**Background**

A regional crop-spraying contractor treats small, steep and wet fields that tractors cannot enter. Its workshop wants to build its own battery-powered, eight-rotor spraying drone, 60 a year, for its field crews. One person flies, refills and transports each machine.

The workshop can mill, turn, cut sheet and tube, print plastics, weld and assemble electronics. It buys in moulded, formed, cast, forged, extruded, rubber and coated parts from the usual suppliers.

**Goals**

- Carry 10 kg of liquid in a 10 litre tank.
- Hover for 9 minutes fully loaded and land with a fifth of the charge left.
- Give full thrust of at least 1.75 times the weight at the take-off limit.
- Spray at least 3 L/min, over a swath 5 m wide from 2 m above the crop.
- Pack down for a pick-up bed to at most 1.3 m square and 0.6 m high, without tools.
- Allow refilling and battery changes with the electronics' cover shut.
- Let the pilot cut all electrical power by hand from outside.

**Constraints**

- Opposite motors stand 1450 mm apart, the size class the crews are trained on.
- Take-off mass is at most 25 kg, the limit of their operating permit.
- It runs on the contractor's existing packs: 22.2 V, 16 Ah, 1.9 kg, 195 x 65 x 76 mm. Their number and connection are open.
- The tank's mounting carries 300 N downward.
- The liquid system works at up to 3 bar.
- It works outdoors, in rain and in its own chemical mist.
- On the ground, only the landing gear may come lower than 70 mm, because of stubble.

# The design

**What ten litres asks of eight rotors**

At 25 kg the weight is 245 N, or 31 N a rotor. The thrust target asks for 54 N each; I size for 60 N, 480 N in all. On a 1450 mm circle neighbouring rotors stand 555 mm apart (2 x 725 x sin 22.5°). A 20 inch propeller, 508 mm, leaves 47 mm between tips. A 22 inch one, 559 mm, would overlap.

I allow 3600 W for loaded hover, 450 W a motor. At 5000 rpm and 80% efficiency that is 0.69 N m. Thrust and torque rise with speed squared, so 60 N needs 7000 rpm and about 1.35 N m. The bought outrunner gives 0.9 N m continuously and 1.5 N m at peak, so it drives the propeller directly.

**Two packs, in series**

One pack holds 355 Wh; four fifths of it lasts under 5 minutes at 3600 W. Two hold 710 Wh and last 9.5 minutes (0.8 x 710 / 3600). In parallel they would feed 162 A in hover at 22.2 V. In series it is 81 A at 44.4 V, with 216 A for seconds at full throttle. I join them through a slow 150 A fuse and use 16 mm² leads. Each pack plugs in from below, and in series either plug cuts all power.

**Four forks, not eight spokes**

Eight straight booms are the obvious layout, but they fold badly. Hinged just outside the cover, 200 mm from the centre, each would be 525 mm long. Folded down, it would hit the ground, since the booms lie 426 mm up. Folded sideways, all eight would have to swing together, and their rotors would still stand 562 mm from the centre (√(200² + 525²)).

So four booms leave the body, and each ends in a fork with two arms. The axes meet 392 mm from the centre, and the rotor is another 392 mm out. This also halves the openings to seal in the cover.

**Folding past the neighbour**

If every arm folded 90°, the arms of neighbouring booms would land on one line. Left arms therefore stop at 105° and right arms at 75°. They lie parallel, 132 mm apart between axes, with the left ones folded first and the blades parked by hand. The outermost blade then reaches 576 mm from the centre line.

The pins stand upright, so thrust does not try to fold the arm. It bends the hinge with 60 N x 379 mm = 23 N m. If the two bushes, 19 mm apart between centres, took it all, each would see 1.2 kN, or 22 MPa on 6 x 9 mm. Nested disc springs press the joint with about 420 N, which removes end play. With friction of 0.18 at a 4.5 mm radius on two faces, that gives 0.7 N m to hold a folded arm. A sprung finger latch holds each open arm.

**Booms that cannot spin in their clamps**

Two rotors load each boom with 120 N, 670 mm from the centre. At the outer clamp's face the moment is 120 x 516 = 62 N m. A round 25 x 1 mm tube would see 142 MPa and could twist in its clamp when one rotor pulls harder. An eight-sided tube, 25 wide, 38 high and 1 mm thick, has a section modulus of about 960 mm³ and sees 64 MPa. It is carbon fibre with half its plies lengthwise, which bears over 300 MPa and weighs little more than half as much as aluminium. An outer ply of glass keeps the carbon from corroding the aluminium it touches, and glue seals the sawn ends and the drilled holes, where steel bolts and pins would otherwise link the two. Legs and skids are round tubes of the same make. The flats carry the twist, and two cable looms fit inside.

Each root is clamped and bonded between two plates. Their mid-planes lie 47 mm apart, so they take the moment as push and pull of about 1.7 kN (120 x 670 / 47). The lower plate is 2 mm 7075-T6. The upper one is 2 mm 6061-T6, with a window over the distribution board.

**A dry box above a wet tank**

The lower plate is also the floor of the electronics bay, and every opening in it is filled by a screw, gland, aerial or socket. A formed ASA cover closes on an edge trim. Foam collars seal round the booms and foam bungs inside them. Motors and speed controllers sit outside: the controllers are potted, but the windings have only varnish.

The tank hangs from the four legs, directly under the centre. It tapers to a sump, and its filler stands behind the cover. The packs lie on a tray on its roof, 33 mm below the bay's floor, and slide in from the nose. Valve, strainer, pump and flow meter sit behind and below.

Two 110° nozzles hang 555 mm apart under the rear arms, in the rotor wash. Each passes 2.4 L/min at 3 bar, so the pair needs 1.6 bar for 3.5 L/min. The pump gives 3.5 L/min at 3 bar, which leaves 1.4 bar for losses.

**Leads and hoses across the fold**

The looms run inside booms and arms, tied at both ends so that no pull reaches a plug. Waves between the ties hold about 53 mm of slack, of which I estimate a fold draws 34 mm. Printed nylon guards cover the metal and carbon edges. The nozzle hoses run outside, under the tubes, and cross each fold on its hinge axis.

**Making sixty a year**

Sixty sets do not justify injection moulds. The tank is rotationally moulded HDPE, with closed threaded bosses welded in afterwards. The cover is vacuum-formed, so its walls have 3° of draft. Metal plates are laser-cut, laminate ones routed, bought carbon tubes sawn and drilled in jigs with the dust drawn off, forks, sockets and clamps milled, and guards and tank clamps printed in nylon powder. Motors, controllers, pump, valves, plugs and avionics are bought.

**Building and servicing it**

The tank is fitted out first, then the legs, floor and board. Booms arrive with arms and looms fitted, are clamped and bonded, and the top plate closes the frame. Then the motor mounts are clamped on the arms; propellers, cover and packs come last. Four thumb screws free the cover. The strainer bowl unscrews by hand, and a motor comes off with its plate.

**Check against the brief**

Three changes required below are not yet in the model: baffles in the tank, motors with potted windings, and sealed supply and phase plugs at the speed controllers.

- Tank: volume met, 10.8 L. Carrying its 10 kg of liquid is missed until the baffles are in, and then depends on the mass and thrust below; to be tested.
- Motor spacing: met, 1450 mm.
- Take-off mass: not yet shown. The sum gives about 24.5 kg against 25, but the baffles' share is a guess until they are designed, and potted windings and sealed plugs will add a little more. Added up piece by piece, 3.8 kg of packs, 4.2 kg of other bought parts, 5.2 kg of made ones, 0.4 kg of screws and 0.7 kg of leads and hoses make 14.3 kg; the liquid adds 10 kg and the baffles some 0.2 kg. The carbon booms, arms, legs and skids weigh about 0.85 kg. In aluminium they would weigh 1.5 kg and take the machine to about 25.2 kg, over the limit. It is to be weighed, and the tubes load-tested in their clamps.
- Thrust: not yet shown. 60 N a rotor would give 1.96 times the weight at 25 kg. At 44.4 V the motor's unloaded speed is only 7550 rpm, so thrust on drained packs is to be tested. The 7000 rpm for 60 N leaves 3.2 V (44.4 - 7000 / 170) for losses in windings, leads and packs. These have to be worked out; if they are too large, the motor needs a higher KV.
- Hover: 9.5 minutes calculated against 9, a thin margin; to be tested.
- Spray rate: 3.5 L/min calculated; to be tested with water, as is tightness at 3 bar.
- Swath: the fans span 6.3 m from 2 m up on paper; the real pattern in the wash is to be tested.
- Packed size: met, 1.15 m square (2 x 576 mm) and 529 mm high against 1.3 m and 0.6 m, by hand.
- Refilling, pack changes and power cut with the cover shut: met, as filler, packs and both battery plugs lie outside it.
- Tank mounting: to be tested. With half of the 300 N on one clamp, its 22 x 8 mm tongue sees only 150 x 11 / 235 = 7 MPa, but the load also pulls on the welds of the bosses in the tank's roof.
- Ground clearance: met, 83 mm under the strainer against 70.
- Rain and mist: missed until motors and plugs are changed. The bay is sealed by design, which is to be tested. The varnished windings are the weak point, with the unsealed supply and phase plugs at the speed controllers. Before release the motors must be changed for ones with potted windings, and these plugs for sealed ones.

There are four more weak spots. The upper plate's sides carry about 1.2 kN of compression in 2 mm sheet, so buckling needs a load test. The plate resists it 2.4 times as well as one of 1.5 mm would ((2/1.5)³), for about 70 g more. The packs sit 85 mm behind the centre, which moves the empty machine's balance back by 23 mm (3.8 x 85 / 14.3), and the rear rotors must trim it. Without baffles, a surge in a half-full tank could bring the machine down, so they must be moulded in before release; their size has to be worked out and flight-tested, and they may take no more than the spare 0.8 L. If one rotor fails and its opposite is idled, balanced yaw leaves 240 N, less than the 245 N of a machine at 25 kg. The flight controller must therefore be set to keep the opposite rotor pulling in part. At 20 N it allows 280 N in balance (240 + 2 x 20), which is to be tested.

design.py (build123d, millimetres) builds the pieces and their assembly, and ends with product, the parts list, where each made piece names the folder of its shop programs. Its other words: bodies: what moves as one, the first standing still; joins: how the copies of a body hold; joints: a tree, each at 0 in the pose drawn; after: joints that move first; holds_by: the pair that keeps a setting, or hand, or load; stops: copies that meet at the end of a range; springs: their two ends; cables: drawn only; order: each copy with the way it comes from, and how far; show: about six seconds of the product at work; yearly: how many are made in a year; spec: the ratings, loads, sizes and flows of such a product; drives: what moves each axis; tools: tool points with their payload; balances: it walks, flies, swims or balances. Part 1 of 4:

FILE: design.py
"""Eight-rotor crop sprayer: 1450 mm wheelbase, 10 litre tank, four forked booms with folding arms."""
import functools
import math

from build123d import *


ALUMINIUM, HIGH_STRENGTH, LAMINATE = "aluminium 6061-T6", "aluminium 7075-T6", "phenolic laminate"


def sin(degrees):
    return math.sin(math.radians(degrees))


def cos(degrees):
    return math.cos(math.radians(degrees))


def tan(degrees):
    return math.tan(math.radians(degrees))


def turned(x, y, degrees):
    return x * cos(degrees) - y * sin(degrees), x * sin(degrees) + y * cos(degrees)


def four(x, y):
    return [(x, y), (-x, y), (-x, -y), (x, -y)]


UP = (Align.CENTER, Align.CENTER, Align.MIN)
DOWN = (Align.CENTER, Align.CENTER, Align.MAX)
SIDES = (1, -1)
M3_CLEAR, M4_CLEAR = 3.4, 4.5
PRESS = 0.04  # by which bushes and plugs are larger than their holes
LEAD_IN, BORE_LEAD_IN = 0.5, 0.3  # at the mouths of sockets and of reamed holes

# ---- Layout: the rotors stand on a regular octagon, the nose points to -y
WHEELBASE = 1450
BOOM_Z = 426
BOOM_ANGLES = (45, 135, 225, 315)
SPREAD = 45  # of each arm from its boom
FORK_R = WHEELBASE / 2 * sin(22.5) / sin(SPREAD)  # where the axes of boom and arms meet
ARM_REACH = WHEELBASE / 2 * sin(SPREAD - 22.5) / sin(SPREAD)  # from there to the rotor
BLADE_ANGLES = (155, 124, 61, 24, 153, 120, 54, 27)  # from +x, two to a boom, the left arm first
FOLDS = {1: 105, -1: 75}  # the stops of left and right arms, at which the arms of neighbouring booms lie side by side
PARK = {1: 45, -1: 55}  # of the blades from their arm, for folding

# ---- Eight-sided tube and its clamps
TUBE_W, TUBE_H, TUBE_CORNER, TUBE_R = 25, 38, 7, 4
TUBE_WALL = 1
BOND, TUBE_BOND = 0.1, 0.2  # glue lines; the wider one takes up the eight-sided tube's scatter
EDGE_PLAY, EDGE_WALL, EDGE_L, EDGE_FLANGE = 0.2, 1, 4, 1.2  # of the guards where leads pass a sharp edge
BOOM_START = 98  # from the centre
BOOM_CLAMPS = (105, 150)  # from the centre
CLAMP_W, CLAMP_H, CLAMP_T, CLAMP_BOLTS = 39, 21, 8, 32
CLAMP_GAP = 1.5  # stays open on the smallest tube, so that the screws' torque, 0.5 N m, sets the grip
CLAMP_PLAY = 0.15  # beside the tube, so that a clamp bears on the slanted faces; on the booms it is a glue line
END_CLAMP_T, END_HOLE, END_HOLE_AT = 12, 3, (9, 4.5)  # the clamp at an arm's end; its side holes, from the tube's axis and outward of the screws
ROOT_H, FOOT_W, FOOT_T, FOOT_R, FOOT_SCREWS = 22.5, 59, 8, 3.2, 50  # where a boom's clamp meets a plate
KEY_D, KEY_L, KEY_HOLE, KEY_SUNK = 3, 5, 3.2, 0.2  # spring pins key each tube near its end, where it carries next to no bending
BUNG_AT, BUNG_T, BUNG_GRIP, BUNG_Y = 138, 5, 0.25, 4.5  # foam that shuts each boom round its looms
LOOM_D, LOOM_Y = 7, 3.6  # each arm's leads in their braided sleeve; two lie side by side in a boom
ANCHOR_AT, ANCHOR_T, ANCHOR_NECK, ANCHOR_HEAD, ANCHOR_NOTCH = 20, 2, 8, (14, 4), 4.6  # the tube guard's tongue, to which each end of a loom is tied
LOOM_Z, LOOM_END = (ANCHOR_T + LOOM_D) / 2, ANCHOR_AT - 5  # beside the tongue, and inside the tube's end, where a glued shrink collar ends the sleeve
SHOULDER, CROWN = (11.8, 16), 7  # where the screws sit on a motor mount's cap, and half of its flat
M3_CORE, CLAMP_THREAD, HEAD_CLEAR = 2.5, 12, 6.5

# ---- Fork, along the boom from where the axes meet
FORK_W, FORK_H = 30, 46
FORK_BACK, FORK_COLLAR, FORK_FLOOR, FORK_BOLT = -34, -19, -6, -24
FORK_NOSE = 9
COLLAR_CORNER = 8
CROSS_BOLTS = 16  # one above the other; they pin the bonded tube, and are only run up snug
CABLE_BORE, GUIDE_PLAY, GUIDE_WALL, GUIDE_FLANGE, GUIDE_L, GUIDE_SLEEVE = 18, 0.1, 1, 20.6, 24, 6.2
FORK_LIP = 2.5  # where the boom's guide ends, past the edge of the bore
KNUCKLE_H, KNUCKLE_R, KNUCKLE_BACK, STOP_FLAT, STOP_LEAD = 28, 6, -15, 10, 15
ROOT_R = 4.2
BUSH_D, BUSH_L, BUSH_FLANGE, BUSH_T = 8, 10, 12, 1
THRUST_T = 1  # DIN 988 6 x 12, which covers a bush's whole flange

# ---- Arm socket, along the arm from where the axes meet
SOCKET_BACK, SOCKET_FLOOR, SOCKET_COLLAR, SOCKET_BOLT, SOCKET_FACE = 7, 16, 24, 34, 42
PIVOT = (SOCKET_BACK + KNUCKLE_R, 21.5)  # along and beside the arm
SOCKET_GAP = 0.1  # from the boom's middle plane
CHEEK_GAP = KNUCKLE_H + 2 * (BUSH_T + THRUST_T) + 0.3
RELIEF_DEPTH, RELIEF_R = 4.2, 3.2  # for the knuckle's root
LUG_FROM, LUG_TO, LUG_W, LUG_H, LUG_RAMP = 11, 20, 7, 4, 3.5  # along the boom, under the latch

# ---- Hinge: disc springs under the nut draw the pin's head and the cheek bush on two thrust washers, and these on the bushes' flanges, with 420 N (8 MPa)
PIN_D, PIN_PLAY, PIN_HEAD, PIN_HEAD_H, PIN_THREAD, PIN_PITCH, PIN_TAIL = 6, 0.03, 9, 9, 5, 0.8, 12.5
PIN_NECK, PIN_NECK_L, PIN_SLOT, PIN_SLOT_DEPTH, PIN_TAPER, PIN_EDGE = 3.8, 1.5, 1.5, 1.2, 1.5, 0.2
PIN_SEAT = KNUCKLE_H / 2 + BUSH_T + THRUST_T
PIN_L = PIN_SEAT + FORK_H / 2
CHEEK_BUSH_L, CHEEK_FLANGE, CHEEK_FLANGE_T = FORK_H / 2 - PIN_SEAT, 11.5, 1.5
DISC_OD, DISC_ID, DISC_T, DISC_CONE, DISC_TRAVEL = 10, 5.2, 0.4, 0.3, 0.22  # DIN 2093 B 10
DISC_PAIRS, DISC_PAIR_H = 3, 2 * DISC_T + DISC_CONE - DISC_TRAVEL  # nested pairs, stacked alternately: the nut presses them by 0.66

# ---- Latch, from its pivot: the upper one hooks the left arm, the lower one the right
LATCH_AT, LATCH_AXIS = -9, 6  # along the boom, and above the fork
LATCH_W, LATCH_NOSE, LATCH_TAIL, LATCH_TOP, LATCH_PAD, LATCH_ROUND = 12, 37, -19, 5.5, 7.5, 2
LATCH_LIFT, LATCH_RESERVE = 12, 2  # degrees; the hook closes on the lug as it falls, and may fall further to take up play and wear
NOTCH_FROM, HOOK_AT, NOTCH_TOP, HOOK_LEAD = 18, LUG_TO - LATCH_AT, -0.7, 0.6  # over the lug
WELL_W, WELL_TOP, WELL_END = 6.2, 4, 8  # over post and spring
WINDOW_FROM = -4.5  # the well lies open over the post, between pad and hook
POST_L, POST_W, POST_H = 7, 6, 9
LATCH_PIN, POST_HOLE, LATCH_HOLE = 3, 2.98, 3.1  # ISO 2338 m6, pressed into the reamed post; the latch turns on its ends
SPRING_AT, SPRING_D, SPRING_WIRE, SPRING_FREE, SPRING_COILS = -13, 5, 0.6, 17.5, 9
SEAT_D, SEAT_DEPTH = 5.5, 1.5
SPRING_L = LATCH_AXIS + WELL_TOP + 2 * SEAT_DEPTH

# ---- Motor mount, along the arm from the rotor's axis
ARM_END = -30
MOTOR_CLAMPS = (ARM_END - END_CLAMP_T + CLAMP_T / 2, -58)
MOUNT_T, MOUNT_R, MOUNT_TAIL = 3, 30, -64
MOTOR_HOLES, SHAFT_HOLE = 25, 10  # four M3 on a 25 circle
LEAD_SLOT_AT, LEAD_SLOT = -22, (18, 8)
SINK_D = 6.8  # for ISO 10642 M3
MOTOR_D, MOTOR_H, MOTOR_BASE_D, MOTOR_BASE_T = 68, 32, 60, 5.5
RING_FROM, RING_TO = 7, 21
STATOR_D, STATOR_H, SLOTS, MAGNETS = 60, 10, 24, 28
SHAFT_D, BEARING_D, BEARING_W, BEARING_Z, BEARING_TUBE = 6, 13, 5, (2, 17), 17  # 686
ESC_FROM, ESC_TO, ESC_W, ESC_H = -12, 28, 26, 14
ESC_SCREWS, ESC_EAR = [(11, 19), (11, -19)], (8, 3)
CAN_D, CAN_L = 10, 13  # its capacitor
SIGNAL_PLUG, SIGNAL_PLUG_Y, SIGNAL_PLUG_IN = (10, 12, 7), -5, 4
PHASE_PLUG, PHASE_PLUG_X, PHASE_PLUG_IN, PHASE_PITCH = (10, 13.4, 5.3), 8, 6, 3.5  # MR30
PHASE_ASIDE, PHASE_CLOSE = -2.4, 3  # where the motor's leads pass the supply plug
SUPPLY_PLUG, SUPPLY_PLUG_AT, SUPPLY_PLUG_IN = (12, 10.2, 5.2), (6.5, 11), 5  # XT30

# ---- Propeller, 20 x 6 inch: radius, leading edge, trailing edge, thickness, blade angle
PROP_D, HUB_D, HUB_H, PROP_PILOT, PROP_SCREWS = 508, 25, 8, 4, 12
BLADE = [(3, 11, -11, 7, 0), (20, 11.5, -12, 6.5, 3), (36, 13, -15, 5.5, 11), (55, 16, -26, 4.8, 18),
         (78, 18, -31, 4.4, 17), (110, 18, -29, 3.8, 13), (150, 17, -24, 3.2, 9), (190, 15, -18, 2.6, 7),
         (225, 13, -13, 2, 6), (242, 11, -10, 1.6, 6), (250, 8, -8, 1.3, 6), (PROP_D / 2, 3, -5, 1, 6)]
TIP_RISE = 3
CAP_D, CAP_T, CAP_EDGE = 20, 2.5, 0.8

# ---- Centre
PLATE_T, TOP_T = 2, 2
BOTTOM_ACROSS, TOP_ACROSS, TOP_W = 320, 312, 276
FLOOR_Z = BOOM_Z - ROOT_H  # upper face of the bottom plate
DECK_Z = BOOM_Z + ROOT_H + TOP_T  # upper face of the top plate
TOP_WINDOW, WINDOW_R = 140, 10  # lays every plug of the board open
TRIM_LIP, TRIM_T, TRIM_BULB = 4, 1, 3.8  # seals the bottom plate to the canopy
CABLE_D, LAMP_CABLE_D = 5, 2.5
GLAND, LAMP_GLAND = (12, 15, 21, 18), (8, 11, 16, 12)  # M12 and M8: thread, spanner size, height, and the lock nut's spanner size
GLAND_TAIL, GLAND_NUT_T, GLAND_PLAY = 7, 5, 0.2
FLOOR_GLANDS, LAMP_GLAND_AT = [(-138, 0), (36, 145), (-36, 145)], (-112, -38)  # pump, radar, flow meter; their domes stand inside, clear of the packs
BOARD_ACROSS, BOARD_T, BOARD_HOLES_R, BOARD_HOLE, BOARD_SPACER = 144, 2, 50, 3.2, 6
BOARD_Z = FLOOR_Z + BOARD_SPACER
OUTLET_R, OUTLET_BESIDE, OUTLET_PITCH = 62, 8, 5  # XT30 sockets
OUTLET_L, OUTLET_W, OUTLET_H, PLUG_L = 14, 10, 5, 8
OUTLET_PIN, OUTLET_PIN_HOLE = 1.6, 1.9
SIGNAL_R, SIGNAL_BESIDE = 62, 22
TERMINAL_X, TERMINAL_Y, TERMINAL_W, TERMINAL_H, TERMINAL_THREAD, HEADER_Y = 60, 12.5, 13, 9, 8, -56
TERMINAL_PINS, TERMINAL_PITCH, TERMINAL_PIN, TERMINAL_HOLE = 5, 2.54, 1.2, 1.5  # each way
MAIN_D, MAIN_BEND = 8, 24  # silicone leads of 16 mm2
RING_D, RING_T, BARREL_D, BARREL_L, BARREL_END = 12, 2, 7.5, 11, 24  # their lugs
CONTROLLER = (53, 72, 16)
CONTROLLER_PAD = (44, 60, 3)
RECEIVER, RECEIVER_AT = (46, 30, 12), (0, -112)
POWER_MODULE, POWER_MODULE_AT = (44, 34, 14), (0, 114)
ANTENNA_D, ANTENNA_H, ANTENNA_AT = 50, 14, (0, -92)
MAST_H, MAST_D, MAST_FOOT, MAST_THREAD = 52, 7, 26, 8
AERIAL_D, AERIAL_L, AERIAL_HOLE, AERIAL_BELOW, AERIAL_ABOVE = 8, 48, 6.5, (-135, 24), (0, 112)
SMA_D, SMA_PITCH, SMA_L = 6.35, 0.706, 8  # 1/4-36 UNS
INLET_AT, INLET_BODY, INLET_HOOD, INLET_EAR, INLET_SCREWS = (130, 21.5), (23, 42, 16), (16, 34, 27), (8, 3), 31  # QS10 panel halves, facing down
INLET_PITCH, INLET_PIN, INLET_DEPTH, INLET_SUNK = 18, 10, 14, 3  # the contacts of both halves lie so far behind their mouths
PACK_PLUG, PACK_PLUG_KEY, PACK_PLUG_PLAY = (19, 38, 36), 5, 0.15
FUSE_HOLDER, FUSE_X, FUSE_SCREWS, FUSE_THREAD = (34, 60, 10), 89, 48, 8  # on the top plate
FUSE_BODY, FUSE_PITCH, FUSE_COVER_H, FUSE_COVER_WALL = (12, 16, 7), 30, 11, 1.2  # MIDI
FUSE_STUD_X = INLET_AT[0] - MAIN_BEND - BARREL_END
FUSE_NOTCH = (120, 50)  # where the top plate's edge steps back round the fuse's leads, and how wide

CANOPY_ACROSS, CANOPY_RIM, CANOPY_TOP, CANOPY_DRAFT, CANOPY_R = 330, 400, 529, 3, 13
CANOPY_WALL = 1.6
ROOF_W, ROOF_L, SIDE_SLOPE, NOSE_SLOPE = 114, 226, 32, 50
NOTCH_PLAY, NOTCH_R = 2, 10
COLLAR_T, COLLAR_SQUEEZE = 10, 1  # foam that seals each notch
PANEL = [(19, 96), (40, 107), (103, 56)]  # down the slope from the roof's edge, and along it
PANEL_T = 0.8
CANOPY_SCREWS = (151, 44)
CANOPY_LUG_W, CANOPY_LUG_H, CANOPY_LUG_TAB, CANOPY_LUG_REACH = 20, 11, 24, 7
INSERT_D, INSERT_L = 5, 8

# ---- Landing gear
SKID_X, SKID_L, SLEEVE_D, SLEEVE_L, SLEEVE_END = 268, 480, 38, 160, 245
LEG_D, LEG_Y, LEG_LEAN = 18, 65, 21
LEG_WALL, PLUG_GRIP = 1, 0.6
SKID_Z = SLEEVE_D / 2
LEG_SPAN = (FLOOR_Z - PLATE_T - SKID_Z) / cos(LEG_LEAN)  # from the skid's axis to the bottom plate
LEG_TOP_X = SKID_X - LEG_SPAN * sin(LEG_LEAN)
TEE_D, TEE_L, TEE_H, TEE_FLOOR, TEE_BOLT, PRINT_PLAY = 25, 30, 42, 11, 30, 0.3
SHOE_W, SHOE_L, SHOE_FLOOR, SHOE_BOLT, SHOE_COLLAR, SHOE_CORNER = 22, 38, 10, 27, 16, 5  # leg socket
SHOE_FLANGE, SHOE_FLANGE_T, SHOE_SCREWS = (-24, 29), 6, (-18, 23)
LEG_L = LEG_SPAN - SHOE_FLOOR - TEE_FLOOR
HANGER_Z, HANGER_ENDS, HANGER_SLIT = 291, (-11, 20), 1.5  # tank clamp; its ends along the leg from the cross bolt
HANGER_EAR, HANGER_EAR_W, HANGER_EAR_Z = 16, 11, (0, 16)
TONGUE_W, TONGUE_T, TONGUE_TIP, GUSSET_GAP, GUSSET_R = 22, 8, 9, 11, 0.8
WASHER_M4 = (9, 4.3, 0.8)  # ISO 7089
LAMP_Z, LAMP_D = 338, 16

# ---- Tank: height, half width, half length, and the corner's cut across and along
TANK = [(286, 153, 165, 52, 58), (246, 153, 165, 52, 58), (203, 143, 160, 63, 70),
        (140, 84, 74, 33, 37), (126, 26, 22, 9, 10)]
TANK_TOP, SUMP_Z = TANK[0][0], TANK[-1][0]
TANK_R = 22
TANK_WALL = 3
CHANNEL_R, CHANNEL_DEPTH = 45, 5  # down the middle of the lower front
SNOUT_END, SNOUT_W, SNOUT_Z, SNOUT_R = 285, (70, 50), (222, 250), 14  # takes the filler out behind the canopy; half width and floor at root and end
NECK_Y, NECK_D, NECK_H, NECK_PITCH, NECK_BORE, NECK_HOLE, NECK_FLANGE = 230, 70, 20, 4, 60, 64, 78
LEDGE_Z, LEDGE_W, LEDGE_Y, LEDGE_R = 143, 132, (40, 157), 10  # carries the pump
RIB_X, RIB_Y, RIB_W, RIB_FLANK = 81, (-75, 135), 19, 30  # stiffen the roof and carry the tray
RIDGE_X, RIDGE_Y, RIDGE_W, RIDGE_H, RIDGE_R, RIDGE_FOOT = 109, (30, 104), 20, 16, 6, 3  # stop the packs' ends
OUTLET_HOLE = 14
BOSS_HOLE, BOSS_FLANGE, BOSS_HEAD, BOSS_L, BOSS_INSERT, BOSS_THREAD = 11, 16, 2, 14, 6.5, 13.5
HANGER_SCREWS = four(139, LEG_Y)
SEAT, SEAT_R = (34, 26, 30), 5  # under each tank clamp
FRONT_BOSSES = [(20, 259), (-20, 259)]
TRAY_W, TRAY_FRONT, TRAY_TONGUE, TRAY_TONGUE_W, TRAY_ROOT_W = 178, -102, -157, 44, 72
TRAY_BACK, TRAY_TAIL, TRAY_TAIL_W, TRAY_T = 160, 184, 108, 1.5
CLIP_D, CLIP_T, CLIP_W, CLIP_REACH = CABLE_D, 1.2, 10, 10.5  # P-clips
TRAY_KNOB, TRAY_WASHER = (0, -138), (22, 4.3, 1.2)
TRAY_SCREWS = [(66, -90), (-66, -90), (0, 8)]
CLIP_SCREWS, PUMP_CLIP = [(36, 176), (-36, 176)], (-116, 0)  # the first two also hold the tray's tail
VENT_X, VENT_YS, VENT, VENT_ANGLE = 46, (-58, -42, -26, -10, 6), (48, 5), 33
TRAY_SLOTS, TRAY_SLOT = [(81, -45), (-81, -45), (81, 25), (-81, 25)], (50, 3.5)

# ---- Packs: on their sides across the tray's rear half; they slide in from the nose
PACK, PACK_YS = (195, 65, 76), (51.5, 117.5)
PACK_LEADS = (20, 30, 40, 50)  # above their undersides: plus and minus of the front pack, then of the rear one
PAD = (176, 40, 3)
STRAP_W, STRAP_T, STRAP_X, STRAP_SLOT = 20, 1.2, 60, (26, 4)
STRAP_YS = (PACK_YS[0] - PACK[1] / 2, PACK_YS[1] + PACK[1] / 2)

# ---- Valve, pump and manifold behind and under the tank, and a nozzle under each of the two rearmost rotors, 555 apart
PUMP_Y, PUMP_Z = 112, 111
PUMP_HEAD, PUMP_MOTOR_D, PUMP_MOTOR_L, PUMP_FOOT_T = 44, 42, 60, 3
PUMP_SCREWS = [(x, PUMP_Y + y) for x in (-48, 24) for y in (-27, 27)]
CARRIER_X, CARRIER_Y, CARRIER_T = (-58, 84), (79, 214), 3
CARRIER_Z = LEDGE_Z - BOSS_HEAD - CARRIER_T
RADAR, RADAR_AT = (48, 48, 18), (60, PUMP_Y)
RADAR_SCREWS = [(78, PUMP_Y - 10), (78, PUMP_Y + 10)]
BAR_Y, BAR_L, BAR_FRONT, BAR_BACK, BAR_H = 214, 60, 13, 7, 24  # the manifold
BAR_SCREWS, BAR_THREAD = [(20, -8), (-20, -8)], 14
BAR_SPACER = CARRIER_Z - PUMP_Z - BAR_H / 2
METER_D, METER_L = 22, 24
VALVE_X, VALVE_D, VALVE_BALL, VALVE_BORE, VALVE_STEM, VALVE_H, VALVE_LEVER = -29, 18, 11, 7, 5, 22, 24
VALVE_ENDS = (-12, 19)  # the shoulder of its hose tail, and the face of its swivel nut
UNION_D, UNION_PITCH, UNION_L = 13.157, 1.337, 9  # G1/4
PIPE_D, PIPE_PITCH, PIPE_DEPTH, PIPE_MALE = 9.728, 0.907, 8.5, 8  # G1/8
GASKET, GASKET_GAP = (13, 10, 1.5), 1.2  # as sold, and squeezed by a fifth
SUCTION, DELIVERY, BRANCH = (12, 8), (8, 6), (6, 4)  # hoses, outside and inside
BARB_L, BARB_GRIP = 12, 0.5  # hose tails are drawn without their barbs
STRAINER_Y, STRAINER_D, STRAINER_DROP, SUCTION_BEND = 70, 24, 28, -58  # the suction hose turns back on itself there
SPRAY_ARMS = (1, 4)
NOZZLE_AT, NOZZLE_Z, NOZZLE_D, NOZZLE_H = -78, -41, 14, 17  # along the arm from the rotor, and under it
BRACKET_W, BRACKET_WALL, BRACKET_EAR = 16, 1.6, 2.5
TIE_W, TIE_T, TIE_HEAD, BOOM_TIES, ARM_TIES = 3.6, 1, (5, 3, 5.6), (230, 320), (90, 220)


# ---------------------------------------------------------------- sketches
def outline(corners, plane=Plane.XY):
    """A closed outline; a third number rounds that corner."""
    with BuildSketch(plane) as sketch:
        Polygon(*[corner[:2] for corner in corners], align=None)
        for x, y, *radius in corners:
            if radius:
                fillet(sketch.vertices().sort_by_distance((x, y, 0))[0], radius[0])
    return sketch.sketch


def octagon(width, height, across, along, radius=None):
    x, y = width / 2, height / 2
    half = [(x, along - y), (x, y - along), (x - across, y), (across - x, y)]
    return [(s * a, s * b, *([radius] if radius else [])) for s in SIDES for a, b in half]


def regular(across, radius=None):
    cut = across * (1 - tan(22.5)) / 2
    return octagon(across, across, cut, cut, radius)


def tube_corners(grow=0):
    corner = TUBE_CORNER + grow * (2 - math.sqrt(2))
    return octagon(TUBE_W + 2 * grow, TUBE_H + 2 * grow, corner, corner, TUBE_R + grow)


def collar_waste(plane):
    """The four corners that leave an eight-sided collar."""
    with BuildSketch(plane) as sketch:
        with Locations(*four(FORK_W / 2, FORK_H / 2)):
            RegularPolygon(COLLAR_CORNER, 4)
    return sketch.sketch


def across(x, z):
    """For a round feature along y."""
    return Location((x, 0, z), (90, 0, 0))


# ---------------------------------------------------------------- booms, forks and arms
BOOM_L = FORK_R + FORK_FLOOR - BOOM_START
ARM_L = ARM_REACH + ARM_END - SOCKET_FLOOR
BOOM_KEY = BOOM_CLAMPS[0] - BOOM_START
ARM_KEY = ARM_REACH + MOTOR_CLAMPS[1] - SOCKET_FLOOR
FORK_PIVOT = turned(*PIVOT, SPREAD)


def tube(length, bolts_at, key_at, keyed):
    """keyed: 1 for a key hole in the upper wall, -1 in the lower."""
    with BuildPart() as part:
        extrude(outline(tube_corners(), Plane.YZ), length)
        extrude(outline(tube_corners(-TUBE_WALL), Plane.YZ), length, mode=Mode.SUBTRACT)
        with Locations(*[across(bolts_at, s * CROSS_BOLTS / 2) for s in SIDES]):
            Cylinder(M3_CLEAR / 2, 2 * TUBE_W, mode=Mode.SUBTRACT)
        with Locations(*[(key_at, 0, s * TUBE_H / 2) for s in keyed]):
            Cylinder(KEY_HOLE / 2, 4 * TUBE_WALL, mode=Mode.SUBTRACT)
    return part.part


def make_boom():
    return tube(BOOM_L, FORK_R + FORK_BOLT - BOOM_START, BOOM_KEY, SIDES)


def make_arm():
    return tube(ARM_L, SOCKET_BOLT - SOCKET_FLOOR, ARM_KEY, [1])


def make_tube_guard():
    """Lines the open end of a boom or arm; its flange stands on z = 0. Looms are tied to its tongue, so that their pull goes through the flange into the tube."""
    root, neck, head = TUBE_W / 2 - TUBE_WALL - EDGE_PLAY - EDGE_WALL / 2, ANCHOR_NECK / 2, ANCHOR_HEAD[0] / 2
    near, far = ANCHOR_NOTCH / 2 - ANCHOR_AT, -ANCHOR_NOTCH / 2 - ANCHOR_AT
    half = [(root, 0), (root, -EDGE_L), (head, near, 1), (neck, near, 0.4), (neck, far, 0.4), (head, far, 1), (head, far - ANCHOR_HEAD[1], 2)]
    with BuildPart() as guard:
        extrude(outline(tube_corners()), EDGE_FLANGE)
        extrude(outline(tube_corners(-TUBE_WALL - EDGE_PLAY)), -EDGE_L)
        extrude(outline(tube_corners(-TUBE_WALL - EDGE_PLAY - EDGE_WALL)), EDGE_L, both=True, mode=Mode.SUBTRACT)
        fillet(guard.faces().sort_by(Axis.Z)[-1].inner_wires()[0].edges(), EDGE_WALL)
        chamfer(guard.faces().sort_by(Axis.Z)[0].outer_wire().edges(), BORE_LEAD_IN)
        extrude(outline(half + [(-x, *rest) for x, *rest in reversed(half)], Plane.XZ), ANCHOR_T / 2, both=True)
    return guard.part


def loom_tie(offsets):
    """Drawn tight round the neck of a guard's tongue, which runs along z, and the looms on its +y side; the head lies on the other side."""
    neck, top = ANCHOR_NECK / 2, LOOM_Z + LOOM_D / 2
    side = max(neck, max(offsets) + LOOM_D / 2)
    loop = lambda t: outline([(neck + t, -ANCHOR_T / 2 - t), (side + t, LOOM_Z - 1), (side + t, top + t, LOOM_D / 2 + t),
                              (-side - t, top + t, LOOM_D / 2 + t), (-side - t, LOOM_Z - 1), (-neck - t, -ANCHOR_T / 2 - t)])
    with BuildPart() as tie:
        extrude(loop(TIE_T), TIE_W / 2, both=True)
        with Locations((0, -ANCHOR_T / 2 - TIE_HEAD[1] / 2)):
            Box(*TIE_HEAD)
        extrude(loop(0), TIE_W / 2, both=True, mode=Mode.SUBTRACT)
    return tie.part


def make_boom_bung():
    with BuildPart() as bung:
        with BuildSketch():
            add(outline(tube_corners(BUNG_GRIP - TUBE_WALL)))
            with Locations(*[(s * BUNG_Y, -LOOM_Z) for s in SIDES]):
                Circle(LOOM_D / 2 - BUNG_GRIP, mode=Mode.SUBTRACT)
        extrude(amount=BUNG_T)
    return bung.part


def clamp_half(feet, tapped, end=False):
    """The tube's axis is z. A saddle is tapped M3 for the screws that draw its cap down; feet are tapped M4 for a plate. The one at an arm's end reaches further outward."""
    half, corner = [(CLAMP_W / 2, CLAMP_GAP / 2, 0.5)], TUBE_CORNER + CLAMP_PLAY
    if feet:
        half += [(CLAMP_W / 2, ROOT_H - FOOT_T, FOOT_R), (FOOT_W / 2, ROOT_H - FOOT_T, 2), (FOOT_W / 2, ROOT_H, 0.5)]
    elif tapped:
        half += [(CLAMP_W / 2, CLAMP_H, 0.5)]
    else:
        half += [(CLAMP_W / 2, SHOULDER[1], 0.5), (*SHOULDER, FOOT_R), (CROWN, CLAMP_H, TUBE_R)]
    with BuildPart() as clamp:
        with BuildSketch(Plane.XY.offset(-CLAMP_T / 2)):
            add(outline(half + [(-x, y, r) for x, y, r in reversed(half)]))
            add(outline(octagon(TUBE_W + 2 * CLAMP_PLAY, TUBE_H, corner, corner, TUBE_R)), mode=Mode.SUBTRACT)
        extrude(amount=END_CLAMP_T if end else CLAMP_T)
        with Locations(*[across(s * CLAMP_BOLTS / 2, 0) for s in SIDES]):
            Cylinder((M3_CORE if tapped else M3_CLEAR) / 2, 2 * ROOT_H, mode=Mode.SUBTRACT)
            if tapped:
                Cylinder(1.5, 2 * (CLAMP_GAP / 2 + CLAMP_THREAD if feet else CLAMP_H), mode=Mode.SUBTRACT)
        if feet:
            with Locations(*[across(s * FOOT_SCREWS / 2, 0) for s in SIDES]):
                Cylinder(2, 2 * ROOT_H, mode=Mode.SUBTRACT)
        if end:
            with Locations((0, *END_HOLE_AT)):
                Cylinder(END_HOLE / 2, CLAMP_W, rotation=(0, 90, 0), mode=Mode.SUBTRACT)
        elif feet or tapped:
            with Locations(across(0, 0)):
                Cylinder(KEY_D / 2, 2 * ROOT_H, mode=Mode.SUBTRACT)
    return clamp.part


def make_boom_saddle():
    return clamp_half(feet=True, tapped=True)


def make_boom_cap():
    return clamp_half(feet=True, tapped=False)


def make_mount_saddle():
    return clamp_half(feet=False, tapped=True)


def make_mount_cap():
    return clamp_half(feet=False, tapped=False)


def make_end_saddle():
    return clamp_half(feet=False, tapped=True, end=True)


def make_end_cap():
    return clamp_half(feet=False, tapped=False, end=True)


def knuckle(fold):
    """The outline round a pivot; the socket's side lands on its flat when the arm has folded so far."""
    gap, lead = PIVOT[1] - FORK_W / 2, fold - 90 - STOP_LEAD
    at = lambda x, y, turn: tuple(a + b for a, b in zip(FORK_PIVOT, turned(x, y, SPREAD + turn)))
    heel, toe = at(KNUCKLE_R, (gap - KNUCKLE_R * cos(STOP_LEAD)) / sin(STOP_LEAD), lead), at(gap, STOP_FLAT, fold - 90)
    return [(*at(SOCKET_BACK - PIVOT[0], -KNUCKLE_R, 0), ROOT_R), (*at(KNUCKLE_R * tan(45 + lead / 2), -KNUCKLE_R, 0), KNUCKLE_R),
            heel, (*toe, 2), (KNUCKLE_BACK, toe[1], 2), (KNUCKLE_BACK, FORK_W / 2, ROOT_R)]


def fork_outline(knuckles):
    vee = SOCKET_BACK / cos(SPREAD)
    left, right = ([(FORK_NOSE, vee - FORK_NOSE), *(knuckle(FOLDS[s]) if knuckles else [(vee - FORK_W / 2, FORK_W / 2)]), (FORK_BACK, FORK_W / 2)] for s in SIDES)
    return outline(left + [(x, -y, *r) for x, y, *r in reversed(right)])


def rims(part, d):
    return part.edges().filter_by(GeomType.CIRCLE).filter_by(lambda edge: abs(2 * edge.radius - d) < 0.01)


def make_fork():
    back = Plane.YZ.offset(FORK_BACK)
    with BuildPart() as fork:
        extrude(fork_outline(False), FORK_H / 2, both=True)
        extrude(fork_outline(True), KNUCKLE_H / 2, both=True)
        extrude(collar_waste(back), FORK_COLLAR - FORK_BACK, mode=Mode.SUBTRACT)
        extrude(outline(tube_corners(TUBE_BOND), back), FORK_FLOOR - FORK_BACK, mode=Mode.SUBTRACT)
        chamfer(fork.faces().sort_by(Axis.X)[0].inner_wires()[0].edges(), LEAD_IN)
        Cylinder(CABLE_BORE / 2, -2 * FORK_BACK, rotation=(0, 90, 0), mode=Mode.SUBTRACT)
        with BuildSketch():  # seats of the bushes
            with Locations(*[(FORK_PIVOT[0], s * FORK_PIVOT[1]) for s in SIDES]):
                Circle(BUSH_D / 2)
        extrude(amount=KNUCKLE_H, both=True, mode=Mode.SUBTRACT)
        chamfer(rims(fork, BUSH_D), BORE_LEAD_IN)
        for face in (Plane.XY.offset(FORK_H / 2), Plane.XY.rotated((180, 0, 0)).offset(FORK_H / 2)):
            with Locations(face):
                with Locations((LATCH_AT, 0)):
                    Box(POST_L, POST_W, POST_H, align=UP)
                with Locations(across(LATCH_AT, LATCH_AXIS)):
                    Cylinder(POST_HOLE / 2, POST_W, mode=Mode.SUBTRACT)
                with Locations((LATCH_AT + SPRING_AT, 0)):
                    Cylinder(SEAT_D / 2, SEAT_DEPTH, align=DOWN, mode=Mode.SUBTRACT)
        with Locations(*[across(FORK_BOLT, s * CROSS_BOLTS / 2) for s in SIDES]):
            Cylinder(M3_CLEAR / 2, FORK_W, mode=Mode.SUBTRACT)
    return fork.part


def socket_outline():
    mate, side = SOCKET_GAP / cos(SPREAD), FORK_W / 2
    with BuildSketch() as sketch:
        add(outline([(SOCKET_BACK, mate - SOCKET_BACK), (mate + side, -side), (SOCKET_FACE, -side), (SOCKET_FACE, side),
                     (PIVOT[0] + KNUCKLE_R, side, ROOT_R), (PIVOT[0] + KNUCKLE_R, PIVOT[1]), (SOCKET_BACK, PIVOT[1])]))
        with Locations(PIVOT):
            Circle(KNUCKLE_R)
    return sketch.sketch


def make_arm_socket():
    """Its lug lies under the upper latch; turned over, it serves the right arm and the lower latch."""
    face, side = Plane.YZ.offset(SOCKET_FACE), Plane.XZ.offset(-FORK_W / 2)
    along_boom = Plane(origin=(0, 0, 0), x_dir=(sin(SPREAD), cos(SPREAD), 0), z_dir=(cos(SPREAD), -sin(SPREAD), 0))
    with BuildPart() as socket:
        extrude(socket_outline(), FORK_H / 2, both=True)
        lug = [(0, 0), (LUG_W, 0), (LUG_W, LUG_H), (LUG_RAMP, LUG_H), (0, LUG_H - LUG_RAMP)]  # ramped on the side that comes first
        extrude(outline([(SOCKET_GAP + v, FORK_H / 2 + h) for v, h in lug], along_boom.offset(LUG_FROM)), LUG_TO - LUG_FROM, dir=along_boom.z_dir)
        extrude(collar_waste(face), SOCKET_COLLAR - SOCKET_FACE, mode=Mode.SUBTRACT)
        extrude(outline(tube_corners(TUBE_BOND), face), SOCKET_FLOOR - SOCKET_FACE, mode=Mode.SUBTRACT)
        chamfer(socket.faces().sort_by(Axis.X)[-1].inner_wires()[0].edges(), LEAD_IN)
        Cylinder(CABLE_BORE / 2, 2 * SOCKET_FACE, rotation=(0, 90, 0), mode=Mode.SUBTRACT)
        with BuildSketch(side):  # between the cheeks
            Rectangle(2 * SOCKET_FACE, CHEEK_GAP)
        extrude(amount=-FORK_W, mode=Mode.SUBTRACT)
        with BuildSketch(side):
            RectangleRounded(2 * PIVOT[0], CHEEK_GAP, RELIEF_R)
        extrude(amount=RELIEF_DEPTH, mode=Mode.SUBTRACT)
        with Locations(PIVOT):
            Cylinder(PIN_HEAD / 2, FORK_H, mode=Mode.SUBTRACT)
        mouths = rims(socket, PIN_HEAD).sort_by(Axis.Z)
        chamfer([mouths[0], mouths[-1]], BORE_LEAD_IN)
        with Locations(*[across(SOCKET_BOLT, s * CROSS_BOLTS / 2) for s in SIDES]):
            Cylinder(M3_CLEAR / 2, FORK_W, mode=Mode.SUBTRACT)
    return socket.part


def pin_profile():
    """Radius and height, from the tip up; the head runs in the upper cheek, and bears on the thrust washer at 0."""
    shank, head, tip = (PIN_D - PIN_PLAY) / 2, (PIN_HEAD - PIN_PLAY) / 2, -PIN_L - PIN_TAIL
    return [(PIN_THREAD / 2 - 0.5, tip), (PIN_THREAD / 2, tip + 0.5), (PIN_THREAD / 2, -PIN_L - PIN_NECK_L),
            (PIN_NECK / 2, -PIN_L - PIN_NECK_L), (PIN_NECK / 2, -PIN_L), (PIN_THREAD / 2, -PIN_L), (shank, PIN_TAPER - PIN_L),
            (shank, 0), (head - PIN_EDGE, 0), (head, PIN_EDGE), (head, PIN_HEAD_H - 0.5), (head - 0.5, PIN_HEAD_H)]


def revolved(profile):
    with BuildPart() as part:
        revolve(outline(profile, Plane.XZ), Axis.Z)
    return part.part


def make_hinge_pin():
    with BuildPart() as pin:
        revolve(outline([(0, -PIN_L - PIN_TAIL), *pin_profile(), (0, PIN_HEAD_H)], Plane.XZ), Axis.Z)
        with Locations((0, 0, PIN_HEAD_H)):
            Box(2 * PIN_HEAD, PIN_SLOT, PIN_SLOT_DEPTH, align=DOWN, mode=Mode.SUBTRACT)
    return pin.part


def make_cheek_bush():
    """Set in the lower cheek with retaining compound; its flange lies under the cheek, at z = 0."""
    bore, outside = PIN_D / 2, (PIN_HEAD - PIN_PLAY) / 2
    return revolved([(bore, -CHEEK_FLANGE_T), (CHEEK_FLANGE / 2, -CHEEK_FLANGE_T), (CHEEK_FLANGE / 2, 0), (outside, 0),
                     (outside, CHEEK_BUSH_L - PIN_EDGE), (outside - PIN_EDGE, CHEEK_BUSH_L), (bore, CHEEK_BUSH_L)])


def make_disc_spring():
    """As the nut presses it; its outer edge stands on z = 0."""
    rise = DISC_CONE - DISC_TRAVEL
    return revolved([(DISC_OD / 2, 0), (DISC_OD / 2, DISC_T), (DISC_ID / 2, DISC_T + rise), (DISC_ID / 2, rise)])


def latch_belly(x):
    """The underside ahead of the pivot, which rises by the reserve."""
    return x * tan(LATCH_RESERVE) - LATCH_AXIS / cos(LATCH_RESERVE)


def latch_outline(plane=Plane.XY):
    heel = turned(0, -LATCH_AXIS / cos((LATCH_LIFT + LATCH_RESERVE) / 2), (LATCH_RESERVE - LATCH_LIFT) / 2)
    return outline([(*heel, LATCH_AXIS), (LATCH_NOSE, latch_belly(LATCH_NOSE), 2.5), (LATCH_NOSE, LATCH_TOP, 4),
                    (-2, LATCH_TOP, 5), (-8, LATCH_PAD, 5), (LATCH_TAIL, LATCH_PAD, 3),
                    (LATCH_TAIL, heel[1] + (heel[0] - LATCH_TAIL) * tan(LATCH_LIFT), 2.5)], plane)


def make_latch():
    """A rocker: the pad lifts the hook off the end of one socket's lug. Its pivot lies along y."""
    lead = latch_belly(HOOK_AT) + HOOK_LEAD
    with BuildPart() as latch:
        extrude(latch_outline(Plane.XZ), LATCH_W / 2, both=True)
        cheeks = latch.faces().sort_by(Axis.Y)
        fillet(cheeks[0].edges() + cheeks[-1].edges(), LATCH_ROUND)
        notch = [(NOTCH_FROM, -LATCH_AXIS), (HOOK_AT + lead + LATCH_AXIS, -LATCH_AXIS), (HOOK_AT, lead), (HOOK_AT, NOTCH_TOP), (NOTCH_FROM, NOTCH_TOP)]
        extrude(outline(notch, Plane.XZ), LATCH_W / 2, both=True, mode=Mode.SUBTRACT)
        with BuildSketch(Plane.XY.offset(WELL_TOP)):
            with Locations(((SPRING_AT + WELL_END - WELL_W / 2) / 2, 0)):
                SlotCenterToCenter(WELL_END - WELL_W / 2 - SPRING_AT, WELL_W)
        extrude(amount=-2 * LATCH_PAD, mode=Mode.SUBTRACT)
        with BuildSketch():
            with Locations(((WINDOW_FROM + WELL_END) / 2, 0)):
                SlotOverall(WELL_END - WINDOW_FROM, WELL_W)
        extrude(amount=LATCH_PAD, mode=Mode.SUBTRACT)
        with Locations((SPRING_AT, 0, WELL_TOP)):
            Cylinder(SEAT_D / 2, SEAT_DEPTH, align=UP, mode=Mode.SUBTRACT)
        Cylinder(LATCH_HOLE / 2, LATCH_W, rotation=(90, 0, 0), mode=Mode.SUBTRACT)
    return latch.part


def sleeve(outside, inside, length):
    with BuildPart() as part:
        Cylinder(outside / 2, length, align=UP)
        Cylinder(inside / 2, length, align=UP, mode=Mode.SUBTRACT)
    return part.part


def make_latch_spring():
    return sleeve(SPRING_D, SPRING_D - 2 * SPRING_WIRE, SPRING_L)


def cable_guide(spigot):
    """Lines the cable way up to a round lip, and sleeves the cross bolts. Its flange lies on the floor of the tube's socket, x = 0."""
    outside, lip = CABLE_BORE / 2 - GUIDE_PLAY, 0.45 * GUIDE_WALL
    inside, rim = outside - GUIDE_WALL, GUIDE_FLANGE / 2
    with BuildPart() as guide:
        revolve(outline([(-spigot, inside, lip), (GUIDE_L - 3, inside, 3), (GUIDE_L, rim - GUIDE_WALL, lip / 2), (GUIDE_L, rim, lip / 2), (GUIDE_L - 1, rim),
                         (GUIDE_L - 4, outside), (EDGE_FLANGE, outside), (EDGE_FLANGE, rim), (0, rim), (0, outside), (-spigot, outside, lip)]), Axis.X)
        with Locations(*[across(SOCKET_BOLT - SOCKET_FLOOR, s * CROSS_BOLTS / 2) for s in SIDES]):
            Cylinder(GUIDE_SLEEVE / 2, TUBE_W - 2 * (TUBE_WALL + EDGE_PLAY))
            Cylinder(M3_CLEAR / 2 + GUIDE_PLAY, TUBE_W, mode=Mode.SUBTRACT)
    return guide.part


def make_boom_guide():
    return cable_guide(FORK_LIP - FORK_FLOOR)


def make_arm_guide():
    with BuildPart() as guide:
        add(cable_guide(SOCKET_FLOOR - SOCKET_BACK))
        split(bisect_by=Plane((-SOCKET_FLOOR, 0, 0), z_dir=(sin(SPREAD), cos(SPREAD), 0)).offset(SOCKET_GAP + GUIDE_PLAY), keep=Keep.TOP)
    return guide.part


def make_hinge_bush():
    outside = (BUSH_D + PRESS) / 2
    return revolved([(PIN_D / 2, BUSH_T - BUSH_L), (outside - 0.3, BUSH_T - BUSH_L), (outside, BUSH_T - BUSH_L + 0.5), (outside, 0),
                     (BUSH_FLANGE / 2, 0), (BUSH_FLANGE / 2, BUSH_T), (PIN_D / 2 + PIN_EDGE, BUSH_T), (PIN_D / 2, BUSH_T - PIN_EDGE)])


# ---------------------------------------------------------------- motors and propellers
MOTOR_SCREWS = four(*turned(MOTOR_HOLES / 2, 0, 45))
MOUNT_BOLTS = [(x, s * CLAMP_BOLTS / 2) for x in MOTOR_CLAMPS for s in SIDES]
PROP_HOLES = [(s * PROP_SCREWS / 2, 0) for s in SIDES]


def make_motor_plate():
    with BuildPart() as plate:
        with BuildSketch() as sketch:
            Circle(MOUNT_R)
            with Locations((MOUNT_TAIL / 2, 0)):
                RectangleRounded(-MOUNT_TAIL, CLAMP_W + 3, 4)
            fillet(sketch.vertices().filter_by(lambda v: abs(math.hypot(v.X, v.Y) - MOUNT_R) < 0.01 and v.X < 0), 10)
            Circle(SHAFT_HOLE / 2, mode=Mode.SUBTRACT)
            with Locations((LEAD_SLOT_AT, 0)):
                SlotOverall(*LEAD_SLOT, rotation=90, mode=Mode.SUBTRACT)
            with Locations((sum(MOTOR_CLAMPS) / 2, 0)):
                SlotOverall(24, 10, rotation=90, mode=Mode.SUBTRACT)
            with Locations(*MOUNT_BOLTS):
                Circle(M3_CLEAR / 2, mode=Mode.SUBTRACT)
            with Locations(*ESC_SCREWS):  # M3
                Circle(1.5, mode=Mode.SUBTRACT)
        extrude(amount=MOUNT_T)
        with Locations(*[Location((x, y, 0), (180, 0, 0)) for x, y in MOTOR_SCREWS]):
            CounterSinkHole(M3_CLEAR / 2, SINK_D / 2, counter_sink_angle=90)
    return plate.part


def make_lead_guard():
    """Lines the motor plate's slot from below; its flange stands on z = 0."""
    with BuildPart() as guard:
        for grow, height, mode in ((1.5, EDGE_FLANGE, Mode.ADD), (-EDGE_PLAY, EDGE_PLAY - MOUNT_T, Mode.ADD), (-EDGE_PLAY - EDGE_WALL, MOUNT_T, Mode.SUBTRACT)):
            with BuildSketch():
                SlotOverall(*[size + 2 * grow for size in LEAD_SLOT], rotation=90)
            extrude(amount=height, both=mode == Mode.SUBTRACT, mode=mode)
        fillet(guard.faces().sort_by(Axis.Z)[-1].inner_wires()[0].edges(), EDGE_WALL)
    return guard.part


def make_motor_base():
    low, high = BEARING_Z
    seat, shoulder = BEARING_D / 2, BEARING_D / 2 - 1
    with BuildPart() as base:
        revolve(outline([(seat, 0), (MOTOR_BASE_D / 2 - 2, 0), (MOTOR_BASE_D / 2 + 1, 3), (MOTOR_BASE_D / 2 + 1, MOTOR_BASE_T), (BEARING_TUBE / 2, MOTOR_BASE_T),
                         (BEARING_TUBE / 2, high + BEARING_W), (seat, high + BEARING_W), (seat, high), (shoulder, high),
                         (shoulder, low + BEARING_W), (seat, low + BEARING_W)], Plane.XZ), Axis.Z)
        with BuildSketch():
            with Locations(*MOTOR_SCREWS):
                Circle(1.5)
            with PolarLocations(-LEAD_SLOT_AT, 3, 60):  # for the leads, air and drainage
                SlotOverall(14, 7, rotation=90)
        extrude(amount=MOTOR_BASE_T, mode=Mode.SUBTRACT)
    return base.part


def make_motor_stator():
    with BuildPart() as stator:
        with BuildSketch(Plane.XY.offset((RING_FROM + RING_TO) / 2)):
            Circle(STATOR_D / 2)
            Circle(BEARING_TUBE / 2, mode=Mode.SUBTRACT)
            with PolarLocations(STATOR_D / 2 - 4, SLOTS):
                Rectangle(12, 1.5, mode=Mode.SUBTRACT)
        extrude(amount=STATOR_H / 2, both=True)
    return stator.part


def make_motor_bearing():
    return sleeve(BEARING_D, SHAFT_D, BEARING_W)


def make_motor_magnet_ring():
    with BuildPart() as ring:
        with BuildSketch(Plane.XY.offset(RING_FROM)):
            Circle(MOTOR_D / 2)
            Circle(STATOR_D / 2 + 0.5, mode=Mode.SUBTRACT)
            with PolarLocations(STATOR_D / 2 + 1, MAGNETS):  # between the magnets
                Rectangle(3, 1.5, mode=Mode.SUBTRACT)
        extrude(amount=RING_TO - RING_FROM)
    return ring.part


def make_motor_bell():
    """End cap with the shaft and its retaining collar."""
    rim, shaft, low, high = MOTOR_D / 2, SHAFT_D / 2 - 0.02, BEARING_Z[0] - 0.05, BEARING_Z[1] + BEARING_W + 0.05
    with BuildPart() as bell:
        revolve(outline([(0, 0.5), (4, 0.5), (4, low), (shaft, low), (shaft, high), (4, high), (4, 24), (11, 24), (13, 28), (rim - 3.5, 25),
                         (rim - 3.5, RING_TO), (rim, RING_TO), (rim, 26, 1.5), (HUB_D / 2, MOTOR_H - 1.5), (HUB_D / 2, MOTOR_H),
                         (PROP_PILOT / 2, MOTOR_H), (PROP_PILOT / 2, MOTOR_H + 6), (0, MOTOR_H + 6)], Plane.XZ), Axis.Z)
        with Locations(*[(x, y, MOTOR_H) for x, y in PROP_HOLES]):
            Cylinder(1.5, 7, align=DOWN, mode=Mode.SUBTRACT)
    return bell.part


def aerofoil(radius, lead, trail, thick, angle):
    chord, camber = lead - trail, min(angle, 8) / 200

    def at(t, side):
        rise = 4 * camber * chord * t * (1 - t) + side * thick * 1.3 * math.sqrt(t) * (1 - t)
        y = lead - t * chord
        return y, HUB_H / 2 + y * tan(angle) + rise + TIP_RISE * (2 * radius / PROP_D) ** 2

    with BuildSketch(Plane.YZ.offset(radius)) as sketch:
        with BuildLine():
            stations = (0.03, 0.15, 0.4, 0.7, 0.94)
            back = Spline(*[at(t, 1) for t in reversed(stations)], at(0, 0), *[at(t, -1) for t in stations])
            Line(back @ 1, back @ 0)
        make_face()
    return sketch.sketch


@functools.cache
def make_propeller_ccw():
    with BuildPart() as blade:
        loft([aerofoil(*row) for row in BLADE])
    with BuildPart() as propeller:
        Cylinder(HUB_D / 2, HUB_H, align=UP)
        with PolarLocations(0, 2):
            add(blade.part)
        Cylinder(PROP_PILOT / 2 + 0.02, HUB_H, align=UP, mode=Mode.SUBTRACT)
        with Locations(*PROP_HOLES):
            Cylinder(1.6, HUB_H, align=UP, mode=Mode.SUBTRACT)
    return propeller.part


def make_propeller_cw():
    with BuildPart() as propeller:
        add(make_propeller_ccw())
        mirror(about=Plane.XZ, mode=Mode.REPLACE)
    return propeller.part


def make_propeller_cap():
    with BuildPart() as cap:
        Cylinder(CAP_D / 2, CAP_T, align=UP)
        chamfer(cap.edges().sort_by(Axis.Z)[-1], CAP_EDGE)
        with Locations(*PROP_HOLES):
            Hole(M3_CLEAR / 2)
        Hole(PROP_PILOT / 2)
    return cap.part


def case(size, corner=3, edge=1):
    """A potted or cased electronic unit, standing on z = 0."""
    with BuildPart() as unit:
        with BuildSketch():
            RectangleRounded(size[0], size[1], corner)
        extrude(amount=size[2])
        chamfer(unit.faces().sort_by(Axis.Z)[-1].edges(), edge)
    return unit.part

def make_speed_controller():
    """It hangs under the motor plate: its capacitor lies along one side, its signal socket opens outward, its supply socket inward, its motor socket down."""
    with BuildPart() as controller:
        with Locations(((ESC_FROM + ESC_TO) / 2, 0)):
            add(case((ESC_TO - ESC_FROM, ESC_W, ESC_H), 2))
        with Locations((ESC_TO - CAN_L / 2, (ESC_W + CAN_D) / 2 - 1, ESC_H / 2)):
            Cylinder(CAN_D / 2, CAN_L, rotation=(0, 90, 0))
        with BuildSketch():  # ears
            with Locations((ESC_SCREWS[0][0], 0)):
                SlotCenterToCenter(2 * ESC_SCREWS[0][1], ESC_EAR[0], rotation=90)
            with Locations(*ESC_SCREWS):
                Circle(M3_CLEAR / 2, mode=Mode.SUBTRACT)
        extrude(amount=ESC_EAR[1])
        for place, size in ((SIGNAL_SOCKET, SIGNAL_PLUG), (PHASE_SOCKET, PHASE_PLUG), (SUPPLY_SOCKET, SUPPLY_PLUG)):
            with Locations(place):
                add(keyed_plug(size, PRESS), mode=Mode.SUBTRACT)
    return controller.part


SIGNAL_SOCKET = Pos(ESC_TO - SIGNAL_PLUG_IN, -SIGNAL_PLUG_Y, ESC_H / 2 + 1)
PHASE_SOCKET = Pos(PHASE_PLUG_X, 0, ESC_H - PHASE_PLUG_IN) * Rot(0, -90, 0)
SUPPLY_SOCKET = Pos(ESC_FROM + SUPPLY_PLUG_IN, -SUPPLY_PLUG_AT[0], CLAMP_H - SUPPLY_PLUG_AT[1]) * Rot(0, 0, 180)


def keyed_plug(size, narrower=0):
    """Keyed by two cut corners; it goes in along -x."""
    length, width, height = size
    with BuildPart() as plug:
        Box(length, width - narrower, height, align=(Align.MIN, Align.CENTER, Align.CENTER))
        chamfer(plug.edges().filter_by(Axis.X).group_by(Axis.Z)[0], 1.5)
    return plug.part


def make_signal_plug():
    return keyed_plug(SIGNAL_PLUG)


def make_supply_plug():
    return keyed_plug(SUPPLY_PLUG)


def make_phase_plug():
    return keyed_plug(PHASE_PLUG)


# ---------------------------------------------------------------- centre
CLAMP_HOLES, FOOT_HOLES = ([turned(r, s * span / 2, a) for a in BOOM_ANGLES for r in BOOM_CLAMPS for s in SIDES] for span in (CLAMP_BOLTS, FOOT_SCREWS))
BOARD_HOLES = [turned(BOARD_HOLES_R, 0, a) for a in BOOM_ANGLES]
SHOE_HOLES = [p for x in SHOE_SCREWS for p in four(LEG_TOP_X + x, LEG_Y)]
INLETS = [(INLET_AT[0], -s * INLET_AT[1]) for s in SIDES]  # of the front pack and the rear one
INLET_HOLES = [(x + s * INLET_SCREWS / 2, y) for x, y in INLETS for s in SIDES]
TERMINALS = [(TERMINAL_X, -s * TERMINAL_Y) for s in SIDES]  # plus, minus
FUSE_STUDS = [(FUSE_STUD_X, -s * FUSE_PITCH / 2) for s in SIDES]
FUSE_HOLES = [(FUSE_X, s * FUSE_SCREWS / 2) for s in SIDES]
OUTLETS = [(a, s * OUTLET_BESIDE) for a in BOOM_ANGLES for s in SIDES] + [(180, 0), (90, 0)]  # motors, pump, power module


def make_bottom_plate():
    """It shuts the electrics off from the spray: each of its holes is filled."""
    with BuildPart() as plate:
        with BuildSketch():
            add(outline(regular(BOTTOM_ACROSS, WINDOW_R)))
            with Locations(*INLETS):
                RectangleRounded(PACK_PLUG[0] + 1, PACK_PLUG[1] + 1, 2, mode=Mode.SUBTRACT)
            for holes, d in ((BOARD_HOLES + INLET_HOLES, M3_CLEAR), (FOOT_HOLES + SHOE_HOLES + four(*CANOPY_SCREWS), M4_CLEAR),
                             (FLOOR_GLANDS, GLAND[0] + GLAND_PLAY), ([LAMP_GLAND_AT], LAMP_GLAND[0] + GLAND_PLAY), ([AERIAL_BELOW], AERIAL_HOLE)):
                with Locations(*holes):
                    Circle(d / 2, mode=Mode.SUBTRACT)
        extrude(amount=PLATE_T)
    return plate.part


def make_edge_trim():
    """Pushed on round the bottom plate, whose underside is z = 0; the canopy squeezes its bulb."""
    rim = lambda grow, z: outline(regular(BOTTOM_ACROSS + 2 * grow, WINDOW_R + grow), Plane.XY.offset(z))
    with BuildPart() as trim:
        extrude(rim(TRIM_BULB, -TRIM_T), PLATE_T + 2 * TRIM_T)
        fillet(trim.edges().filter_by(Plane.XY), 1.5)
        extrude(rim(-TRIM_LIP, -TRIM_T), PLATE_T + 2 * TRIM_T, mode=Mode.SUBTRACT)
        extrude(rim(0, 0), PLATE_T, mode=Mode.SUBTRACT)
    return trim.part


def make_top_plate():
    cut = TOP_ACROSS * (1 - tan(22.5)) / 2 - (TOP_ACROSS - TOP_W) / 2  # narrower, so that the canopy's lugs pass
    (first, *others), (floor, width) = octagon(TOP_W, TOP_ACROSS, cut, cut, WINDOW_R), FUSE_NOTCH
    notch = [(TOP_W / 2, -width / 2, 4), (floor, -width / 2, 6), (floor, width / 2, 6), (TOP_W / 2, width / 2, 4)]
    with BuildPart() as plate:
        with BuildSketch():
            add(outline([first, *notch, *others]))
            RectangleRounded(TOP_WINDOW, TOP_WINDOW, WINDOW_R, mode=Mode.SUBTRACT)
            for holes, d in ((FOOT_HOLES + FUSE_HOLES + [ANTENNA_AT], M4_CLEAR), (CLAMP_HOLES, HEAD_CLEAR), ([AERIAL_ABOVE], AERIAL_HOLE)):
                with Locations(*holes):
                    Circle(d / 2, mode=Mode.SUBTRACT)
        extrude(amount=TOP_T)
    return plate.part


def make_distribution_board():
    with BuildPart() as board:
        extrude(outline(regular(BOARD_ACROSS)), BOARD_T)
        with Locations(*BOARD_HOLES):
            Hole(BOARD_HOLE / 2)
        with Locations(*[turned(OUTLET_R, beside + s * OUTLET_PITCH / 2, a) for a, beside in OUTLETS for s in SIDES]):
            Hole(OUTLET_PIN_HOLE / 2)
        with Locations(*TERMINALS), GridLocations(TERMINAL_PITCH, TERMINAL_PITCH, TERMINAL_PINS, TERMINAL_PINS):
            Hole(TERMINAL_HOLE / 2)
    return board.part


def make_board_terminal():
    with BuildPart() as terminal:
        Box(TERMINAL_W, TERMINAL_W, TERMINAL_H, align=UP)
        with GridLocations(TERMINAL_PITCH, TERMINAL_PITCH, TERMINAL_PINS, TERMINAL_PINS):
            Cylinder(TERMINAL_PIN / 2, BOARD_T + 1, align=DOWN)
        with Locations((0, 0, TERMINAL_H)):
            Cylinder(3, TERMINAL_THREAD, align=DOWN, mode=Mode.SUBTRACT)
    return terminal.part


def make_cable_lug():
    """A copper tube, pressed flat at one end; its barrel points along +x."""
    with BuildPart() as lug:
        with BuildSketch(Plane.YZ.offset(RING_D / 2 + 1)):
            Rectangle(RING_D, RING_T, align=(Align.CENTER, Align.MIN))
        with BuildSketch(Plane.YZ.offset(BARREL_END - BARREL_L)):
            with Locations((0, BARREL_D / 2)):
                Circle(BARREL_D / 2)
        loft()
        extrude(lug.faces().sort_by(Axis.X)[-1], BARREL_L)
        with BuildSketch():
            Circle(RING_D / 2)
            Rectangle(RING_D / 2 + 1, RING_D, align=(Align.MIN, Align.CENTER))
            Circle(3.2, mode=Mode.SUBTRACT)
        extrude(amount=RING_T)
    return lug.part


def make_power_socket():
    """XT30, lying on the board: its pins at the origin, its mouth toward +x."""
    with BuildPart() as socket:
        extrude(outline([(-OUTLET_W / 2, 0), (OUTLET_W / 2, 0), (OUTLET_W / 2, OUTLET_H, 2), (-OUTLET_W / 2, OUTLET_H)], Plane.YZ.offset(-1)), OUTLET_L)
        with BuildSketch(Plane.YZ.offset(OUTLET_L - 1)):
            with Locations(*[(s * OUTLET_PITCH / 2, OUTLET_H / 2) for s in SIDES]):
                Circle(1)
        extrude(amount=-5, mode=Mode.SUBTRACT)
        with Locations(*[(0, s * OUTLET_PITCH / 2) for s in SIDES]):
            Cylinder(OUTLET_PIN / 2, BOARD_T + 1, align=DOWN)
    return socket.part


def make_power_plug():
    with BuildPart() as plug:
        extrude(outline([(-OUTLET_W / 2, 0), (OUTLET_W / 2, 0), (OUTLET_W / 2, OUTLET_H, 2), (-OUTLET_W / 2, OUTLET_H)], Plane.YZ), PLUG_L)
        with BuildSketch(Plane.YZ):
            with Locations(*[(s * OUTLET_PITCH / 2, OUTLET_H / 2) for s in SIDES]):
                Circle(1 + PRESS / 2)
        extrude(amount=-4.5)
    return plug.part


def pack_plug_outline(grow=0):
    """Keyed by the two cut corners at its minus pole, which lies at +y."""
    x, y, key = PACK_PLUG[0] / 2 + grow, PACK_PLUG[1] / 2 + grow, PACK_PLUG_KEY
    return outline([(x, -y, 2), (x, y - key), (x - key, y), (key - x, y), (-x, y - key), (-x, -y, 2)])


def make_battery_socket():
    """The aircraft's half of the QS10, on its panel at z = 0: two pins, sunk in a keyed shroud that opens downward, and a hood over their solder cups."""
    with BuildPart() as socket:
        add(case(INLET_BODY))
        add(case(INLET_HOOD))
        with BuildSketch():
            SlotCenterToCenter(INLET_SCREWS, INLET_EAR[0])
            with Locations(*[(s * INLET_SCREWS / 2, 0) for s in SIDES]):
                Circle(1.6, mode=Mode.SUBTRACT)
        extrude(amount=INLET_EAR[1])
        extrude(pack_plug_outline(PACK_PLUG_PLAY), INLET_DEPTH, mode=Mode.SUBTRACT)
        with Locations(*[(0, s * INLET_PITCH / 2, INLET_SUNK) for s in SIDES]):
            Cylinder((INLET_PIN + PRESS) / 2, INLET_DEPTH - INLET_SUNK, align=UP)
        chamfer(rims(socket, INLET_PIN + PRESS).group_by(Axis.Z)[0], LEAD_IN)
    return socket.part
